**Kick-off: scissor lifting clamp for kerbs and slabs**

Paving and landscaping crews still lift kerbstones by hand, or in slings that have to be dragged out from under the stone. We want a scissor lifting clamp that hangs from a small hoist or excavator hook and picks up one stone at a time. Expect 2,000 a year.

What it must do:

- Lift 280 kg of concrete or granite with parallel faces, 70 to 220 mm thick, using no power supply.
- Reach at least 80 mm down the stone, past chipped top edges, but no more than 160 mm, so that a kerb of that height can be picked off flat ground. The reach must not depend on the operator's eye.
- Leave no marks. Only soft surfaces may touch the stone.
- Hold with the factor of 2 against slipping that EN 13155 asks. Count on a friction of 0.6 for dry, clean stone.
- Pass the EN 13155 static tests: twice the working load without permanent set, three times without dropping the stone.
- Accept hoist hooks that need a clear opening of 100 x 50 mm.
- Weigh no more than 10 kg, because one person carries it and hangs it up.
- Stay within 600 mm overall width in any position, for work beside walls and in kerb trenches.
- Adjust on site, if it needs adjusting at all, with ordinary spanners.
- Live outdoors in rain and stone dust, with no more care than weekly oiling.

Works cost should stay under 75 euros. Processes and suppliers are open.

The designer's answer:

The 280 kg asked is a load of 2,750 N. Each jaw then carries 1,375 N by friction. At a friction of 0.6, a factor of 2 needs a squeeze on each pad of 1.67 times the load. That ratio governs the layout.

**Getting squeeze from weight**

Two arms cross on a centre bolt. Each has a leg down one side of the stone and a tail up the other, and a link runs from each tail to a ring on the hook. With the jaws 152 mm apart the links stand 38.6 degrees above level, so each pulls up with 1,375 N and inward with 1,720 N. The tail's bolt is 191 mm out and 59 mm up from the centre bolt; the pad's pivot is 118.5 mm out and 144 mm down. Moments give (191 x 1,375 + 59 x 1,720 + 118.5 x 1,375) / 144 = 3,660 N, or 1.33 times the load.

One centre hole would be simplest, but on a 70 mm slab it gives only 1.01 times the load. I therefore give each arm three centre holes and two link holes:

- 60 to 125 mm: hole nearest the leg, links in the inner holes, squeeze 1.24 to 1.31.
- 125 to 235 mm: middle hole, links in the outer holes, squeeze 1.22 to 1.81.
- 235 to 245 mm: hole nearest the tail, links in the outer holes, squeeze 1.19 to 1.25.

This still falls short of 1.67 at most widths. Getting there on a 70 mm slab needs about 1.4 times the tail moment. In that setting the clamp already spans about 530 mm, and tails that much longer would take it to about 700, against a limit of 600. Flatter links would also help, but their pull climbs steeply as they near level. So the legs must be shorter, within the reach asked, the tails up to 30 mm longer, the links lengthened to suit and the centre holes stepped anew until every width asked gets 1.67, which has to be worked out. The links and all that the squeeze loads must then be recalculated.

**Arms**

In correct use the worst leg load comes from a 235 mm stone in the middle hole, with 4.98 kN on the pad. Resolved along the tilted arm, that is 4.23 kN at a lever of 109 mm and 2.97 kN at 25 mm, or 535 N·m at the top of the leg. A section of 12 x 47 mm has a modulus of 4,420 mm³, so bending is 121 MPa. The inner corner at the top of the leg is rounded to 20 mm, where I estimate 1.6 times that; an 8 mm corner would double it. At twice the rating this makes about 390 MPa, too much for S355, and a deeper leg would meet the link's spacer sooner and shut out the widest stones. The arms are therefore S700MC plate, which bears 680 MPa at this thickness and welds. At the centre holes the arm is about 55 mm deep.

Two handed arms would need two cutting files and two stocks. One flat outline, turned over for the second arm, serves both, and the cost aim settles it. Laser cutting makes the outline and all five holes in one pass. A 3 mm washer keeps the coated arms apart.

**Pads that lie flat**

With a 235 mm stone each arm leans about 20 degrees from where it stands at 152 mm. A fixed pad would bear on one edge, so each pad swivels. Two 6 mm cheeks are welded to the faces of the leg, and a 10 mm lug swings between them on a 12 mm shoulder screw, held on both sides. It can turn 22 degrees one way and 30 the other.

The lug is welded to a 6 mm S355 backing plate. The plate overhangs the lug by 47.5 mm each side; the 5.15 kN from the widest stone that goes in at the middle hole, spread over the pad, bends it with 55 N·m, about 120 MPa on the 77 mm height left below a notch. The pad is natural rubber, compression moulded with diamond studs and bonded on. A ledge under it takes the drag if the bond tires.

The pad's weight lies ahead of its pivot and would tip it face down. A small extension spring, pulling about 30 N at a lever of some 6 mm, holds it upright and gives way when the pad meets the stone.

**Reach without judgement**

A 10 mm rod under each arm lands on top of the stone. It stands on two short stays and wears a rubber sleeve. On a wide stone the rod's inner end comes down as far as the sleeve, so it wears a short length of the same hose, pushed on until it stands 3 mm past the steel. Over the working widths the pads end up about 87 to 141 mm down.

**Links and pivots**

Bar links with welded-on eyes would put welds in hardened steel in the lifting path. At 4,000 links a year I prefer a drop forging: a U of 12 mm bar whose crown lies in the ring and whose eyes straddle the arm. The eyes keep their draft and are only drilled. The 30 mm gap takes the width of both arms, and a tube spacer beside the single arm keeps the link in the ring's plane.

In correct use each link pulls at most 2.73 kN. The arm sits off the middle of the link, so one eye takes 68 percent, and the bolt sees 0.68 x 2.73 kN x 13.75 mm = 25.5 N·m. On a 14 mm shoulder that is 95 MPa. The centre bolt carries up to 7.1 kN; on an 18 mm shoulder in 12 mm plate it bears with 33 MPa.

Every pivot turns on a plain shoulder, and its nut tightens against the shoulder's end. The joint cannot be clamped solid, and no thread bears load sideways. I have the centre and link bolts cold headed with rolled threads, which I expect to beat turning on cost even at this volume. All use M10 lock nuts, and the three that users undo also get an R-clip.

I buy the ring, a certified grade 8 master link of 16 mm bar with a 140 x 65 mm opening, together with the pad screws, nuts, washers and clips. The stays, ledges and spacers are sawn from stock, and the sleeves are cut from hose.

**Putting it together**

Cheeks, stays and rod are welded to each arm, and lug and ledge to each backing plate. Both weldments are powder coated with pivot holes plugged and bond faces masked. Only then does rubber go on: pads bonded, sleeves slit, laid round the rods and glued, and the short lengths of hose pushed over glue on the rods' inner ends. The pads are hung and the springs stretched into place. The arms are crossed and bolted. The links are threaded through the ring on a fixture, the arms are raised between their eyes, and the link bolts go in. Every clamp is then proof loaded.

**Check against the brief**

The new levers, the single link holes and the stops against closing too far are not in the model that follows yet. They hold up its release, and reach, hook opening, mass and width must be checked again with them.

- 280 kg, 70 to 220 mm, no power: met by the layout, which takes 60 to 245 mm.
- Slip factor of 2: missed. At a friction of 0.6 it is 1.42 at the worst width and 2.17 at the best. The clamp cannot claim EN 13155 on this point. Its label must limit it to dry, clean, parallel faces.
- Static tests: still to be tested. At twice the rating the leg's nominal bending is about 242 MPa, and 1.6 times that at its inner corner is about 390 MPa. At three times the corner sees about 580 MPa, still under the plate's 680. The backing plate sees about 240 MPa at twice, against 355, and just reaches yield at three times, which that test allows. These sums hold for the present squeeze and must be done again for the new one; the 1.1 kg of mass in hand must cover the longer tails and links and the stops. The ring also needs the test, because the hook pulls across its length.
- Reach of 80 to 160 mm: met, about 87 to 141 mm.
- Soft contact only: met. In the middle hole bare inner rod ends would draw level with the sleeves at about 220 mm, and touch as soon as the rubber gives. The hose on each end keeps the steel off, and takes some 3 mm off the reach there. Whether the pads' coloured rubber smears pale stone under full squeeze is still to be tried, and the compound chosen accordingly.
- Hook opening: met at the widths asked, but only just: 65 mm high, and about 103 mm wide between the link crowns on a 125 mm stone. That is at nominal sizes: the tolerances of ring and forging must be fixed so that they leave 100 mm. In the hole nearest the tail, used above 235 mm, it narrows to about 94 mm under load.
- Mass: met, 8.9 kg.
- Width: met, about 530 mm at the widest.
- Spanners: met, with 27, 19 and 16 mm.
- Outdoor life: to be tested. Steel is coated or plated; the pivots rely on grease and weekly oil. Oil swells both rubbers and robs the pads of grip, so the label must also say to keep it off them.
- Works cost: not costed, which must be done against the 75 euros before release. The single arm outline, headed bolts, stock sections and bought ring serve it; the stronger arm plate adds to it.

Wrong settings remain possible. A thin slab in a wide setting gets too little squeeze and can slip. If the links are left in the outer holes at the narrow setting, the jaws open to only 64 mm, but a thin slab still goes in. At 55 mm each link then pulls about 8.4 kN, and closer to 64 mm the crown can yield. Only the label guards against these. The arms need stops against closing below the range of the hole in use, set low enough that a stone within it never brings them to bear as its rubber gives. They also need a single link hole each for all settings, which the longer links must allow; both are to be worked out with the new levers.

design.py (build123d, millimetres) builds the pieces and their assembly, and ends with product, the parts list, where each made piece names the folder of its shop programs. Its other words: bodies: what moves as one, the first standing still; joins: how the copies of a body hold; joints: a tree, each at 0 in the pose drawn; stops: copies that meet at the end of a range; loops: pins that close a linkage; springs: their two ends; order: each copy with the way it comes from, and how far; show: about six seconds of the product at work; stands: false if it is held, hung or bolted down; mounted: what a wall, door or bench holds; in_place: wound, tied or threaded where it sits; carries: the load of its use; yearly: how many are made in a year; spec: the ratings, loads, sizes and flows of such a product.

FILE: design.py
"""Scissor lifting clamp for stone slabs and kerbs: 280 kg, 60 to 245 mm."""

from math import acos, cos, degrees, radians, sin, sqrt, tan

from build123d import *


def polar(length, angle):
    return Vector(length * cos(radians(angle)), length * sin(radians(angle)))


RATED_N = 2750  # on dry, clean, parallel faces; each pad presses with 1.2 to 1.8 times the load, and would slip at a friction under 0.42
SQUEEZE_N = 5150  # the most on one pad: middle hole, with the widest stone that goes in
HEIGHT = 191  # centre bolt above the pads' lower edge
PLAY = 0.25  # each side of the washer between the arms

# Every pivot is a shoulder bolt: its nut is tightened on the shoulder, which sets the end play and keeps the load off the thread
CENTRE_BOLT_L, LINK_BOLT_L = 28.5, 57.5  # the shoulders, each 1.5 longer than what turns on it
CENTRE_BOLT = 27, 11.5, 18, CENTRE_BOLT_L  # across flats, head height, the shoulder's diameter and length
LINK_BOLT = 19, 7.5, 14, LINK_BOLT_L
THREAD_D, PITCH, THREAD_L, BREAK = 10, 1.5, 22, 0.3  # M10, rolled
NECK = THREAD_D - 0.65 * PITCH, 2  # diameter and length of what stays unrolled, under the washer
R_CLIP_AT, R_CLIP_HOLE_D = 17.2, 2.5  # an R-clip behind each nut that the user takes off
R_CLIP_WIRE, R_CLIP_L = 2, 41  # DIN 11024
SCREW_D, SCREW_L, SCREW_THREAD_L, SCREW_NECK = 12, 25, 16, (7.9, 3)  # the pads' shoulder screw, ISO 7379
SCREW_HEAD_D, SCREW_HEAD_H, SOCKET, SOCKET_DEPTH = 18, 8, 6, 4.9
NUT_FLATS, NUT_BODY, NUT_H = 16, 8.4, 11.4  # M10 with a nylon collar, ISO 7040
WASHER, WIDE_WASHER, ARM_WASHER = (10.5, 20, 2), (10.5, 30, 2.5), (19, 34, 3)  # bore, outside, thickness: ISO 7089, ISO 7093, DIN 125

# Arm, about its middle pivot hole, leg to the left
ARM_T = 12  # plate bought within 0.3, which the centre bolt's end play takes up
TIP, TIP_R = Vector(193.5, 60), 20
BACK_R, BACK_SLOPE = 600, 25  # upper edge, and its slope at the tip
BELLY_R, BELLY_SLOPE = 570, 30.5  # lower edge
SHOULDER_X, SHOULDER_R = -163.5, 30
THROAT_X, THROAT_R = -120, 20
FOOT_Y, HEEL_X, HEEL_R, TOE_X = -180, -175, 18, -143
# Settings: 60 to 125 in the hole nearest the leg, with the links in the inner holes only; 125 to 235 in the middle hole
# and 235 to 245 in the third, with the links in the outer holes. They are printed with the rating on the rear
PIVOT_D, PIVOT_HOLES = 18.5, [(-43, -4.5), (0, 0), (39, 6)]
LINK_HOLE_D, LINK_PIN, INNER_LINK_PIN = 14.5, Vector(191, 59), Vector(159, 42)
BACK_CENTRE = TIP + polar(BACK_R + TIP_R, 90 + BACK_SLOPE)
BELLY_CENTRE = TIP + polar(BELLY_R - TIP_R, 90 + BELLY_SLOPE)
ARM_Y = (ARM_T + ARM_WASHER[2]) / 2 + PLAY

# Cheek, lug, backing plate, ledge and pad, about the pad screw
PAD_PIN, PAD_HOLE_D = Vector(-118.5, -144), 12.7  # with play for welding the cheeks in line
CHEEK_T = 6
CHEEK_BACK, CHEEK_FRONT, CHEEK_TOP, CHEEK_R = -31, 13, 32, 3
CHEEK_NOSE_R = 7  # the corner behind the backing plate, which lets the pad lie flat at the widest opening
CLIP_X, CLIP_Y = -4.5, -9
LUG_T, LUG_BACK, LUG_R = 10, -14, 6
LUG_HEEL_Y, LUG_INSTEP = -20, -1  # the heel meets the leg before the cheeks reach the lug's welds
LUG_FOOT, LUG_NECK = -39, 5
ARCH_Y, ARCH_H, ARCH_DEPTH = 18.5, 18, 4  # breaks the lug's welds where the cheeks' noses land
EAR, EAR_R, EAR_HOLE_D, EAR_SINK_D = Vector(9.5, 35), 7, 5, 7
BACKING_X, BACKING_T = 22, 6
NOTCH_W, NOTCH_Y, POCKET_H, POCKET_DEPTH = 24, 35, 9, 6  # room for the spring in plate and pad
LEDGE_W, LEDGE_T = 14, 5
PAD_L, PAD_H, PAD_T, PAD_CLIP = 105, 96, 12, 7
PAD_FOOT = -HEIGHT - PAD_PIN.Y
STUD_COLUMNS, STUD_ROWS = 11, 10
STUD_BASE, STUD_TOP, STUD_H = 9, 3, 2.5  # diamonds, across their corners

# Stop rod on two stays, with its sleeve
ROD_D, ROD_TILT, ROD_BEND, ROD_BEND_R = 10, 6, 5.5, 20
ROD_INNER, ROD_OUTER = 11, 26  # from a stay to the bend, and to the end
STAY_L = 6
ROD_OUT = (ARM_T - ROD_D) / 2  # flush with the arm's outer face, so that the sleeves pass each other
ROD_CHAMFER = 0.5
GROOVE_FROM_END, GROOVE_W, GROOVE_DEPTH = 5, 4, 1.5  # a saddle across the rod's top, curved like the spring's hook
SLEEVE_D, SLEEVE_L = 16, 85  # hose, slit along its top with a knife and glued shut round the coated rod
END_SLEEVE_L, END_SLEEVE_PAST = 18, 3  # the same hose, pushed on the rod's inner end and past it
STAY_RADIUS = BELLY_R + STAY_L + ROD_D / 2
ROD_SAG = STAY_RADIUS * cos(radians(ROD_BEND)) + ROD_INNER * sin(radians(ROD_BEND))
ROD_KNEE = Vector(STAY_RADIUS * sin(radians(ROD_BEND)) - ROD_INNER * cos(radians(ROD_BEND)), 0)
ROD_END = ROD_KNEE + polar(ROD_INNER + ROD_OUTER, ROD_BEND)
ROD_SEAT = Pos(BELLY_CENTRE) * Rot(Z=ROD_TILT) * Pos(0, -ROD_SAG, ROD_OUT)
GROOVE_SEAT = Pos(-ROD_END.X, ROD_END.Y) * Rot(Z=-ROD_BEND) * Pos(GROOVE_FROM_END, ROD_D / 2 - GROOVE_DEPTH)
END_SLEEVE_SEAT = ROD_SEAT * Pos(ROD_END) * Rot(Z=ROD_BEND) * Pos(X=END_SLEEVE_PAST - END_SLEEVE_L / 2) * Rot(Y=90)

# Extension spring: about 30 N as fitted, which holds the pad upright
SPRING_D, SPRING_WIRE, SPRING_COILS, SPRING_FREE = 16, 1.6, 11, 52.5
HOOK_INSIDE_R = SPRING_D / 2 - SPRING_WIRE
SPRING_TOP = (ROD_SEAT * GROOVE_SEAT * Pos(0, SPRING_WIRE / 2)).position
HOOK_WRAP, HOOK_SAG = 240, 1  # the lower hook hangs just below the middle of the ear's hole
SPRING_FOOT = PAD_PIN + EAR - Vector(0, HOOK_SAG)
SPRING_L = (SPRING_TOP - SPRING_FOOT).length

# Hoist ring, a standard master link, and the drop forged links
RING_BAR, RING_L, RING_W = 16, 140, 65  # the opening takes the hoist's hook
RING_R, RING_STRAIGHT = (RING_W + RING_BAR) / 2, RING_L - RING_W
EYE_D, EYE_T, EYE_DRAFT, EYE_R = 29, 13, 3, 4  # thickness at the parting; radius of the rim and of the neck
LINK_BAR, LINK_L = 12, 170  # length from the bolt to the middle of the crown
LINK_GAP = 30  # takes the width of both arms
SPACER_D, SPACER_WALL, SPACER_L = 18, 1.5, 16.5  # keeps the link in the ring's plane
LINK_R = (LINK_GAP + EYE_T) / 2
LINK_REACH = LINK_L + RING_R - (RING_BAR + LINK_BAR) / 2
RING_END = Vector(RING_STRAIGHT / 2, LINK_PIN.Y + sqrt(LINK_REACH**2 - (LINK_PIN.X - RING_STRAIGHT / 2) ** 2))
LINK_WAY = (RING_END - LINK_PIN).normalized()
CROWN = LINK_PIN + LINK_WAY * LINK_L

# Travel, in degrees
JAWS_OPEN, JAWS_SHUT = -43.5, 52.5  # shut where the pads lie flat on each other
PAD_DOWN, PAD_UP = -30, 22.2


def on_edge(centre, radius, x):
    """The point of the arm's upper or lower edge at x."""
    return Vector(x, centre.Y - sqrt(radius**2 - (x - centre.X) ** 2))


def make_arm():
    shoulder, throat = on_edge(BACK_CENTRE, BACK_R, SHOULDER_X), on_edge(BELLY_CENTRE, BELLY_R, THROAT_X)
    heel, toe = Vector(HEEL_X, FOOT_Y), Vector(TOE_X, FOOT_Y)
    under, over = TIP + polar(TIP_R, BELLY_SLOPE - 90), TIP + polar(TIP_R, BACK_SLOPE + 90)
    with BuildPart() as arm:
        with BuildSketch() as outline:
            with BuildLine():
                Polyline(shoulder, heel, toe, throat)
                RadiusArc(throat, under, -BELLY_R)
                RadiusArc(under, over, -TIP_R)
                RadiusArc(over, shoulder, BACK_R)
            make_face()
            for corner, radius in (shoulder, SHOULDER_R), (heel, HEEL_R), (throat, THROAT_R):
                fillet(outline.vertices().sort_by_distance(corner)[0], radius)
        extrude(amount=ARM_T / 2, both=True)
        with Locations(*PIVOT_HOLES):
            Hole(PIVOT_D / 2)
        with Locations(LINK_PIN, INNER_LINK_PIN):
            Hole(LINK_HOLE_D / 2)
    return arm.part


def make_cheek():
    foot = FOOT_Y - PAD_PIN.Y
    with BuildPart() as cheek:
        with BuildSketch() as outline:
            Polygon((CHEEK_BACK, foot), (CLIP_X, foot), (CHEEK_FRONT, CLIP_Y), (CHEEK_FRONT, CHEEK_TOP), (CHEEK_BACK, CHEEK_TOP), align=None)
            *corners, nose = outline.vertices().sort_by(Axis((0, 0, 0), (1, 1, 0)))
            fillet(corners, CHEEK_R)
            fillet(outline.vertices().sort_by_distance(nose)[0], CHEEK_NOSE_R)
        extrude(amount=CHEEK_T / 2, both=True)
        Hole(PAD_HOLE_D / 2)
    return cheek.part


def make_lug():
    top, heel, waist = EAR.Y + EAR_R, (LUG_BACK, LUG_HEEL_Y), (LUG_BACK, LUG_R)
    with BuildPart() as lug:
        with BuildSketch() as outline:
            Polygon((BACKING_X, LUG_FOOT), (BACKING_X, NOTCH_Y), (EAR.X + EAR_R / 2, top), (LUG_NECK, top), waist, heel, (LUG_INSTEP, LUG_HEEL_Y), align=None)
            for corner, radius in (heel, LUG_R), (waist, LUG_R), ((LUG_NECK, top), EAR_R):
                fillet(outline.vertices().sort_by_distance(corner)[0], radius)
            with Locations((BACKING_X, ARCH_Y)):
                SlotOverall(ARCH_H, 2 * ARCH_DEPTH, rotation=90, mode=Mode.SUBTRACT)
        extrude(amount=LUG_T / 2, both=True)
        Hole(PAD_HOLE_D / 2)
        with Locations(*[Pos(EAR) * Rot(X=turn) * Pos(Z=LUG_T / 2) for turn in (0, 180)]):
            CounterSinkHole(EAR_HOLE_D / 2, EAR_SINK_D / 2, counter_sink_angle=90)
    return lug.part


def pad_outline(height):
    with BuildSketch() as outline:
        Rectangle(PAD_L, height, align=(Align.CENTER, Align.MIN))
        chamfer(outline.vertices().group_by(Axis.Y)[-1], PAD_CLIP)
    return outline.sketch


def make_backing_plate():
    outline = pad_outline(PAD_H - LEDGE_T)
    with BuildPart() as plate:
        with BuildSketch():
            add(outline)
            with Locations((0, NOTCH_Y - PAD_FOOT - LEDGE_T)):
                RectangleRounded(NOTCH_W, PAD_H, BACKING_T / 2, align=(Align.CENTER, Align.MIN), mode=Mode.SUBTRACT)
        extrude(amount=BACKING_T)
    return plate.part


def make_ledge():
    with BuildPart() as ledge:
        Box(PAD_L, LEDGE_T, LEDGE_W, align=(Align.CENTER, Align.MIN, Align.MIN))
    return ledge.part


def make_pad():
    with BuildPart() as stud:
        with BuildSketch():
            RegularPolygon(STUD_BASE / 2, 4)
        with BuildSketch(Plane.XY.offset(STUD_H)):
            RegularPolygon(STUD_TOP / 2, 4)
        loft()
    grid = [p.position for fewer in (0, 1) for p in GridLocations(PAD_L / STUD_COLUMNS, PAD_H / STUD_ROWS, STUD_COLUMNS - fewer, STUD_ROWS - fewer)]
    studs = [p + (0, PAD_H / 2, PAD_T) for p in grid if abs(p.X) + p.Y + STUD_BASE / 2 < (PAD_L + PAD_H) / 2 - PAD_CLIP]  # none on the clipped corners
    outline = pad_outline(PAD_H)
    with BuildPart() as pad:
        extrude(outline, amount=PAD_T)
        with Locations((0, PAD_H)):
            Box(NOTCH_W, POCKET_H, POCKET_DEPTH, align=(Align.CENTER, Align.MAX, Align.MIN), mode=Mode.SUBTRACT)
        Box(PAD_L, LEDGE_T, LEDGE_W - BACKING_T, align=(Align.CENTER, Align.MIN, Align.MIN), mode=Mode.SUBTRACT)  # rebate for the ledge
        with Locations(*studs):
            add(stud.part)
    return pad.part


def make_stop_rod():
    with BuildPart() as rod:
        with BuildLine() as path:
            FilletPolyline((-ROD_END.X, ROD_END.Y), -ROD_KNEE, ROD_KNEE, ROD_END, radius=ROD_BEND_R)
        with BuildSketch(Plane(path.line @ 0, z_dir=path.line % 0)):
            Circle(ROD_D / 2)
        sweep()
        chamfer(rod.faces().filter_by(GeomType.PLANE).edges(), ROD_CHAMFER)
        with Locations(GROOVE_SEAT * Pos(0, -HOOK_INSIDE_R) * Rot(Y=90)):
            Torus(HOOK_INSIDE_R + GROOVE_W / 2, GROOVE_W / 2, mode=Mode.SUBTRACT)
    return rod.part


def make_stay():
    with BuildPart() as stay:
        with BuildSketch():
            Circle(ROD_D / 2)
        extrude(amount=STAY_L)
    return stay.part


def make_sleeve(length=SLEEVE_L):
    with BuildPart() as sleeve:
        with BuildSketch():
            Circle(SLEEVE_D / 2)
            Circle(ROD_D / 2, mode=Mode.SUBTRACT)
        extrude(amount=length / 2, both=True)
    return sleeve.part


def make_end_sleeve():
    return make_sleeve(END_SLEEVE_L)


def make_spring():
    r = (SPRING_D - SPRING_WIRE) / 2
    with BuildPart() as spring:
        with BuildLine(Plane.XZ):
            Line((r, SPRING_D), (r, r))
            CenterArc((0, r), r, 0, -HOOK_WRAP)
        with BuildSketch(Plane((r, 0, SPRING_D))):
            Circle(SPRING_WIRE / 2)
        sweep()
        split(bisect_by=Plane.XY)  # the fitted length ends in the middle of the hook's wire
        mirror(about=Plane.XY.offset(SPRING_L / 2))
        with BuildSketch(Plane.XY.offset(SPRING_L / 2)):
            Circle(SPRING_D / 2)
            Circle(SPRING_D / 2 - SPRING_WIRE, mode=Mode.SUBTRACT)
        extrude(amount=SPRING_L / 2 - 2 * r, both=True)
    return spring.part


def make_ring():
    with BuildPart() as ring:
        with BuildLine() as path:
            half = RING_STRAIGHT / 2
            Line((-half, -RING_R), (half, -RING_R))
            CenterArc((half, 0), RING_R, -90, 180)
            Line((half, RING_R), (-half, RING_R))
            CenterArc((-half, 0), RING_R, 90, 180)
        with BuildSketch(Plane.YZ.offset(-half)):
            with Locations((-RING_R, 0)):
                Circle(RING_BAR / 2)
        sweep()
    return ring.part


def make_link_blank():
    """The forging: a U of round bar with two solid eyes, whose faces have draft from the parting."""
    rim = EYE_T / 2 - EYE_D * tan(radians(EYE_DRAFT))
    with BuildPart() as eye:
        Cylinder(EYE_D / 2, EYE_T + 0.2, rotation=(90, 0, 180))
        fillet(eye.edges().filter_by(GeomType.CIRCLE), EYE_R)
        with BuildSketch(Plane.YZ):
            Polygon(*[(side * y, side * z) for side in (1, -1) for y, z in ((rim, -EYE_D), (EYE_T / 2, 0), (rim, EYE_D))], align=None)
        extrude(amount=EYE_D, both=True, mode=Mode.INTERSECT)
    with BuildPart() as blank:
        with BuildLine():
            leg = Line((EYE_D / 4, -LINK_R), (LINK_L - LINK_R, -LINK_R))
            crown = JernArc(leg @ 1, leg % 1, LINK_R, 180)
            Line(crown @ 1, (EYE_D / 4, LINK_R))
        with BuildSketch(Plane(leg @ 0, x_dir=(0, 1, 0), z_dir=leg % 0)):
            Circle(LINK_BAR / 2)
        sweep()
        with Locations((0, LINK_R), (0, -LINK_R)):
            add(eye.part)
        fillet(blank.edges(Select.NEW), EYE_R)
    return blank.part


def make_link():
    blank = make_link_blank()
    with BuildPart() as link:
        add(blank)
        with Locations(Plane.XZ):
            Hole(LINK_HOLE_D / 2)
    return link.part


def make_spacer():
    with BuildPart() as spacer:
        with BuildSketch():
            Circle(SPACER_D / 2)
            Circle(SPACER_D / 2 - SPACER_WALL, mode=Mode.SUBTRACT)
        extrude(amount=SPACER_L)
    return spacer.part


def make_hexagon(flats, height):
    """A bolt's head or a nut's body, its corners chamfered."""
    with BuildPart() as hexagon:
        Cylinder(flats / sqrt(3), height, align=(Align.CENTER, Align.CENTER, Align.MIN))
        chamfer(hexagon.edges().filter_by(GeomType.CIRCLE), flats / 12)
        with BuildSketch():
            RegularPolygon(flats / 2, 6, major_radius=False)
        extrude(amount=height, mode=Mode.INTERSECT)
    return hexagon.part


def make_shank(d, length, thread_l, neck_d, neck_l):
    """Shoulder, neck and thread, down from the bolt's head."""
    down = (Align.CENTER, Align.CENTER, Align.MAX)
    with BuildPart() as shank:
        Cylinder(d / 2, length, align=down)
        chamfer(shank.edges().sort_by(Axis.Z)[0], BREAK)
        with Locations((0, 0, -length)):
            Cylinder(neck_d / 2, neck_l, align=down)
        with Locations((0, 0, -length - neck_l)):
            Cylinder(THREAD_D / 2, thread_l - neck_l, align=down)
        chamfer(shank.edges().sort_by(Axis.Z)[0], PITCH / 2)
    return shank.part


def make_bolt(flats, head, d, length):
    hexagon, shank = make_hexagon(flats, head), make_shank(d, length, THREAD_L, *NECK)
    with BuildPart() as bolt:
        add([hexagon, shank])
        with Locations(Plane.YZ * Pos(0, -length - R_CLIP_AT)):
            Hole(R_CLIP_HOLE_D / 2)
    return bolt.part


def make_centre_bolt():
    return make_bolt(*CENTRE_BOLT)


def make_link_bolt():
    return make_bolt(*LINK_BOLT)


def make_pad_screw():
    shank = make_shank(SCREW_D, SCREW_L, SCREW_THREAD_L, *SCREW_NECK)
    with BuildPart() as screw:
        Cylinder(SCREW_HEAD_D / 2, SCREW_HEAD_H, align=(Align.CENTER, Align.CENTER, Align.MIN))
        chamfer(screw.edges().sort_by(Axis.Z)[-1], PITCH / 2)
        with BuildSketch(Plane.XY.offset(SCREW_HEAD_H)):
            RegularPolygon(SOCKET / 2, 6, major_radius=False)
        extrude(amount=-SOCKET_DEPTH, mode=Mode.SUBTRACT)
        add(shank)
    return screw.part


def make_lock_nut():
    hexagon = make_hexagon(NUT_FLATS, NUT_BODY)
    with BuildPart() as nut:
        add(hexagon)
        with Locations((0, 0, NUT_BODY)):
            Cone(0.47 * NUT_FLATS, 0.4 * NUT_FLATS, NUT_H - NUT_BODY, align=(Align.CENTER, Align.CENTER, Align.MIN))
        Hole(THREAD_D / 2)
    return nut.part


def make_washer(bore, outside, thickness):
    with BuildPart() as washer:
        with BuildSketch():
            Circle(outside / 2)
            Circle(bore / 2, mode=Mode.SUBTRACT)
        extrude(amount=thickness)
    return washer.part


def make_r_clip():
    """The straight leg lies along x in the bolt's cross hole; the other leg grips the thread."""
    grip, loop, bend, y = (THREAD_D + R_CLIP_WIRE) / 2 + 0.05, 2.4 * R_CLIP_WIRE, 2 * R_CLIP_WIRE, 3.2 * R_CLIP_WIRE
    x = sqrt((grip + bend) ** 2 - y**2)
    back = -x - sqrt((bend + loop) ** 2 - (y - loop) ** 2)
    f, g = loop / (loop + bend), grip / (grip + bend)
    tip = R_CLIP_L + back - loop - R_CLIP_WIRE / 2
    with BuildPart() as clip:
        with BuildLine():
            wire = Line((tip, 0), (back, 0))
            for end in (back - f * (x + back), loop + f * (y - loop)), (-g * x, g * y), (g * x, g * y), Vector(x, y) + polar(bend, -40):
                wire = TangentArc(wire @ 1, end, tangent=wire % 1)
        with BuildSketch(Plane.YZ.offset(tip)):
            Circle(R_CLIP_WIRE / 2)
        sweep()
    return clip.part


# Places: the middle plane, with its z toward the viewer, and the two arms beside it
MIDDLE = Pos(0, 0, HEIGHT) * Rot(X=90)
TURNED = MIDDLE * Rot(Y=180)
FRONT, REAR = MIDDLE * Pos(Z=ARM_Y), TURNED * Pos(Z=ARM_Y)
ARMS = FRONT, REAR
JAW = Pos(PAD_PIN)
CARRIER = JAW * Pos(BACKING_X, PAD_FOOT) * Rot(Y=90)
STAYS = [Pos(BELLY_CENTRE) * Rot(Z=ROD_TILT + side * ROD_BEND) * Pos(0, -BELLY_R, ROD_OUT) * Rot(X=90) for side in (-1, 1)]
SPRING_SEAT = Plane(SPRING_FOOT, x_dir=(0, 0, 1), z_dir=SPRING_TOP - SPRING_FOOT).location
LINK_SEAT = Plane(LINK_PIN, x_dir=LINK_WAY, z_dir=LINK_WAY.cross(Vector(0, 0, 1))).location
BACKWARD = Rot(X=180)
# A pin is the middle of a bolt's shoulder, with z toward the head; an end is the shoulder's end, with z toward the nut
CENTRE_PIN = MIDDLE * Rot(Z=180)
LINK_PINS = [MIDDLE * Pos(side * LINK_PIN.X, LINK_PIN.Y) * Rot(Z=90 - side * (90 - BACK_SLOPE)) for side in (1, -1)]
PAD_PINS = [side * JAW * BACKWARD for side in ARMS]
CENTRE_END = CENTRE_PIN * BACKWARD * Pos(Z=CENTRE_BOLT_L / 2)
LINK_ENDS = [pin * BACKWARD * Pos(Z=LINK_BOLT_L / 2) for pin in LINK_PINS]
PAD_ENDS = [pin * BACKWARD * Pos(Z=SCREW_L / 2) for pin in PAD_PINS]

if __name__ == "__main__":
    arm, cheek, stay, stop_rod, sleeve = make_arm(), make_cheek(), make_stay(), make_stop_rod(), make_sleeve()
    end_sleeve = make_end_sleeve()
    lug, backing_plate, ledge, pad, spring = make_lug(), make_backing_plate(), make_ledge(), make_pad(), make_spring()
    link, spacer, link_bolt, pad_screw = make_link(), make_spacer(), make_link_bolt(), make_pad_screw()
    washer, nut, r_clip = make_washer(*WASHER), make_lock_nut(), make_r_clip()
    assembly = Compound(children=[
        MIDDLE * Pos(0, RING_END.Y) * make_ring(),  # Ring-1
        *[side * LINK_SEAT * link for side in (MIDDLE, TURNED)],  # Link
        *[side * Pos(LINK_PIN) * Pos(Z=-LINK_GAP / 2) * spacer for side in (MIDDLE, TURNED)],  # Spacer
        *[pin * Pos(Z=LINK_BOLT_L / 2) * link_bolt for pin in LINK_PINS],  # Link bolt
        *[side * arm for side in ARMS],  # Arm
        CENTRE_PIN * Pos(Z=CENTRE_BOLT_L / 2) * make_centre_bolt(),  # Centre bolt-1
        CENTRE_PIN * Pos(Z=-ARM_WASHER[2] / 2) * make_washer(*ARM_WASHER),  # Arm washer-1
        CENTRE_END * make_washer(*WIDE_WASHER),  # Wide washer-1
        *[side * JAW * Pos(Z=face * (ARM_T + CHEEK_T) / 2) * cheek for side in ARMS for face in (1, -1)],  # Cheek
        *[side * seat * stay for side in ARMS for seat in STAYS],  # Stay
        *[side * ROD_SEAT * stop_rod for side in ARMS],  # Stop rod
        *[side * ROD_SEAT * Rot(Y=90) * sleeve for side in ARMS],  # Sleeve
        *[side * END_SLEEVE_SEAT * end_sleeve for side in ARMS],  # End sleeve
        *[side * JAW * lug for side in ARMS],  # Lug
        *[side * CARRIER * Pos(Y=LEDGE_T) * backing_plate for side in ARMS],  # Backing plate
        *[side * CARRIER * ledge for side in ARMS],  # Ledge
        *[side * CARRIER * Pos(Z=BACKING_T) * pad for side in ARMS],  # Pad
        *[pin * Pos(Z=SCREW_L / 2) * pad_screw for pin in PAD_PINS],  # Pad screw
        *[end * washer for end in LINK_ENDS + PAD_ENDS],  # Washer
        *[end * Pos(Z=WASHER[2]) * nut for end in LINK_ENDS + PAD_ENDS],  # Nut
        CENTRE_END * Pos(Z=WIDE_WASHER[2]) * nut,  # Nut-5
        *[end * Pos(Z=R_CLIP_AT) * r_clip for end in (*LINK_ENDS, CENTRE_END)],  # R-clip
        *[side * SPRING_SEAT * spring for side in ARMS],  # Spring
    ])


def at(place, point=(0, 0)):
    return list((place * Pos(Vector(point))).position)


def made(folder, material, finish):
    return {"folder": folder, "material": material, "finish": finish}


def bought(name, finish="zinc steel", material="steel", **more):
    return {"bought": name, "material": material, "finish": finish, **more}


def thread(male, start, end):
    return [{"male": male, "d": THREAD_D, "pitch": PITCH, "from": [0, 0, start], "to": [0, 0, end]}]


def hinge(name, on, moves, place, axis=(0, -1, 0), **more):
    return {"name": name, "type": "hinge", "on": on, "moves": moves, "at": place, "axis": axis, **more}


def arm_copies(n):
    singles = [f"{piece}-{n}" for piece in ("Arm", "Stop rod", "Sleeve", "End sleeve", "Spring", "Pad screw")] + [f"Washer-{n + 2}", f"Nut-{n + 2}"]
    return singles + [f"{piece}-{k}" for piece in ("Cheek", "Stay") for k in (2 * n - 1, 2 * n)]


def put(copy, way, travel):
    return {"put": [copy], "from": way, "travel": travel}


def locked(washer, nut, end, r_clip=None):
    """Washer and nut go on a bolt's end, and then the R-clip goes through it."""
    steps = [put(copy, list(Plane(end).z_dir), 30) for copy in (washer, nut)]
    return steps + [put(r_clip, list(-Plane(end).x_dir), 35)] if r_clip else steps


def threaded(copy, side):
    """One leg of a link goes through the ring, and the link then swings about the ring's bar."""
    bar = RING_END - LINK_WAY * RING_R
    along = Vector(at(side, (-LINK_WAY.Y, LINK_WAY.X))) - Vector(at(side))
    return {**put(copy, list(Plane(side).z_dir), 200), "turn": {"at": at(side, bar), "axis": list(along), "angle": -90}}


def swing(jaws, seconds, pads=0):
    slope = [degrees(acos((LINK_PIN.rotate(Axis.Z, turn / 2).X - CROWN.X) / LINK_L)) for turn in (0, jaws)]
    return {"move": {"jaws": jaws, "left crown": slope[0] - slope[1], "left swivel": pads, "right swivel": pads}, "seconds": seconds}


UP, DOWN, AHEAD, BEHIND = [0, 0, 1], [0, 0, -1], [0, -1, 0], [0, 1, 0]
INWARD = {1: [1, 0, 0], 2: [-1, 0, 0]}
OUTSIDE = {1: AHEAD, 2: BEHIND}
INSIDE = {1: BEHIND, 2: AHEAD}
YELLOW, BLACK, FLAKE = "#f7b014 paint", "black paint", "black zinc flake"
STEEL, PLATE, BOLT_STEEL = "mild steel S235", "structural steel S355", "bolt steel 23MnB4"

product = {
    "name": "Scissor lifting clamp for stone slabs",
    "yearly": 2000,
    "pieces": {
        "Ring": bought(f"oblong master link {RING_BAR} x {RING_L} x {RING_W}, grade 8, EN 1677-4, certified", "#ee1433 paint", "alloy steel"),
        "Link": made("link", "alloy steel 42CrMo4", BLACK),
        "Spacer": made("spacer", STEEL, "zinc steel"),
        "Arm": made("arm", "structural steel S700MC", YELLOW),
        "Cheek": made("cheek", STEEL, YELLOW),
        "Stay": made("stay", STEEL, YELLOW),
        "Stop rod": made("stop_rod", STEEL, YELLOW),
        "Sleeve": made("sleeve", "rubber EPDM", "#cc3a42 rubber"),
        "End sleeve": made("end_sleeve", "rubber EPDM", "#cc3a42 rubber"),
        "Lug": made("lug", PLATE, BLACK),
        "Backing plate": made("backing_plate", PLATE, BLACK),
        "Ledge": made("ledge", STEEL, BLACK),
        "Pad": made("pad", "rubber NR", "#f5321e rubber"),
        "Spring": made("spring", "spring steel", "zinc steel"),
        "Centre bolt": made("centre_bolt", BOLT_STEEL, FLAKE),
        "Link bolt": made("link_bolt", BOLT_STEEL, FLAKE),
        "Pad screw": bought(f"shoulder screw {SCREW_D} x {SCREW_L}, M10, ISO 7379, 12.9", FLAKE, "alloy steel 12.9",
                            threads=thread(True, -SCREW_L - SCREW_NECK[1], -SCREW_L - SCREW_THREAD_L)),
        "Nut": bought("nylon-insert lock nut ISO 7040 M10, class 10", threads=thread(False, 0, NUT_BODY)),
        "Washer": {"bought": "ISO7089 M10"},
        "Wide washer": bought("large or penny washer ISO7093 M10, 30 x 2.5, zinc steel"),
        "Arm washer": bought("plain washer DIN 125 for M18, 19 x 34 x 3"),
        "R-clip": bought("R-clip 2 mm, for 8 to 10 mm pin, DIN11024, zinc-plated", material="spring steel", flexible=True),
    },
    "bodies": {  # bolts, washers and spacers are free to turn; each is listed with one side of its joint
        "ring": ["Ring-1"],
        "right link": [f"{piece}-1" for piece in ("Link", "Spacer", "Link bolt", "Washer", "Nut", "R-clip")],
        "left link": [f"{piece}-2" for piece in ("Link", "Spacer", "Link bolt", "Washer", "Nut", "R-clip")],
        "front arm": arm_copies(1),
        "rear arm": arm_copies(2) + ["Centre bolt-1", "Arm washer-1", "Wide washer-1", "Nut-5", "R-clip-3"],
        "left pad": ["Lug-1", "Backing plate-1", "Ledge-1", "Pad-1"],
        "right pad": ["Lug-2", "Backing plate-2", "Ledge-2", "Pad-2"],
    },
    "joins": [  # MIG: 4 mm fillets at cheeks and stays and on both sides of the lug, a flush seam behind the ledge; beads are not drawn
        *[[f"{piece}-{k}", f"Arm-{(k + 1) // 2}", "weld"] for piece in ("Cheek", "Stay") for k in (1, 2, 3, 4)],
        *[[f"Stay-{k}", f"Stop rod-{(k + 1) // 2}", "weld"] for k in (1, 2, 3, 4)],
        *[[f"{piece}-{n}", f"Backing plate-{n}", how] for piece, how in (("Lug", "weld"), ("Ledge", "weld"), ("Pad", "glue")) for n in (1, 2)],
        *[[f"{piece}-{n}", f"Stop rod-{n}", "glue"] for piece in ("Sleeve", "End sleeve") for n in (1, 2)],
    ],
    "joints": [
        hinge("right crown", "ring", "right link", at(MIDDLE, CROWN), slack=True),
        hinge("left crown", "ring", "left link", at(TURNED, CROWN), BEHIND, slack=True),
        hinge("left tip", "left link", "rear arm", at(REAR, LINK_PIN)),
        hinge("jaws", "rear arm", "front arm", at(MIDDLE), range=[JAWS_OPEN, JAWS_SHUT], holds_by="posed",
              after={"left swivel": -JAWS_SHUT / 2, "right swivel": -JAWS_SHUT / 2}),
        hinge("left swivel", "front arm", "left pad", at(FRONT, PAD_PIN), range=[PAD_DOWN, PAD_UP]),
        hinge("right swivel", "rear arm", "right pad", at(REAR, PAD_PIN), BEHIND, range=[PAD_DOWN, PAD_UP]),
    ],
    "loops": [{"between": ["right link", "front arm"], "at": at(FRONT, LINK_PIN), "axis": AHEAD}],
    "stops": [
        {"joint": "jaws", "at": JAWS_SHUT, "between": ["Pad-1", "Pad-2"]},
        {"joint": "jaws", "at": JAWS_OPEN, "between": ["Spacer-1", "Arm-2"]},
        {"joint": "left swivel", "at": PAD_UP, "between": ["Backing plate-1", "Cheek-2"]},
        {"joint": "right swivel", "at": PAD_UP, "between": ["Backing plate-2", "Cheek-4"]},
        {"joint": "left swivel", "at": PAD_DOWN, "between": ["Lug-1", "Arm-1"]},
        {"joint": "right swivel", "at": PAD_DOWN, "between": ["Lug-2", "Arm-2"]},
    ],
    "springs": [
        {"copy": "Spring-1", "from": ["left pad", at(FRONT, SPRING_FOOT)], "to": ["front arm", at(FRONT, SPRING_TOP)]},
        {"copy": "Spring-2", "from": ["right pad", at(REAR, SPRING_FOOT)], "to": ["rear arm", at(REAR, SPRING_TOP)]},
    ],
    "order": [  # each weldment is coated before its rubber goes on
        *[{"group": f"pad {n}", "steps": [
            {"put": [f"Backing plate-{n}"]},
            put(f"Lug-{n}", INWARD[3 - n], 50),
            put(f"Ledge-{n}", DOWN, 20),
            put(f"Pad-{n}", INWARD[n], 30),
        ]} for n in (1, 2)],
        *[{"group": f"arm {n}", "steps": [
            {"put": [f"Arm-{n}"]},
            put(f"Cheek-{2 * n - 1}", OUTSIDE[n], 20),
            put(f"Cheek-{2 * n}", INSIDE[n], 20),
            {"put": [f"Stay-{2 * n - 1}", f"Stay-{2 * n}"], "from": OUTSIDE[n], "travel": 20},
            put(f"Stop rod-{n}", DOWN, 20),
            {"put": [f"Sleeve-{n}"], "in_place": "opened"},
            put(f"End sleeve-{n}", list(Plane(ARMS[n - 1] * END_SLEEVE_SEAT).z_dir), 30),
            put(f"@pad {n}", INWARD[n], 50),
            put(f"Pad screw-{n}", INSIDE[n], 50),
            *locked(f"Washer-{n + 2}", f"Nut-{n + 2}", PAD_ENDS[n - 1]),
            put(f"Spring-{n}", OUTSIDE[n], 60),  # one loop is wound into the ear like a key ring, the other is stretched over the rod's end
        ]} for n in (1, 2)],
        {"group": "tongs", "steps": [
            {"put": ["@arm 2"]},
            put("Arm washer-1", AHEAD, 20),
            put("@arm 1", AHEAD, 120),
            put("Centre bolt-1", AHEAD, 70),
            *locked("Wide washer-1", "Nut-5", CENTRE_END, "R-clip-3"),
        ]},
        {"put": ["Ring-1"]},  # it stays on the fixture until both links are bolted
        threaded("Link-1", MIDDLE),
        threaded("Link-2", TURNED),
        put("@tongs", DOWN, 100),
        *[step for n in (1, 2) for step in (
            put(f"Spacer-{n}", INWARD[n], 40),
            put(f"Link bolt-{n}", AHEAD, 90),
            *locked(f"Washer-{n}", f"Nut-{n}", LINK_ENDS[n - 1], f"R-clip-{n}"),
        )],
    ],
    "show": [swing(-30, 1.5), swing(-30, 0.7, pads=15), swing(24, 2.5, pads=-12), swing(0, 1.3)],
    "carries": [{"on": ["Pad-1", "Pad-2"], "newtons": RATED_N}],  # by friction, with the stone holding the jaws apart
    "stands": False,
    "mounted": ["Ring-1"],  # it hangs free on the hoist's hook
    "spec": {
        "use": "outdoor", "size": [425, 120, 420], "grams": 8900,
        "loads": [{"on": f"Pad-{n}", "newtons": SQUEEZE_N, "way": INWARD[3 - n]} for n in (1, 2)],
    },
}
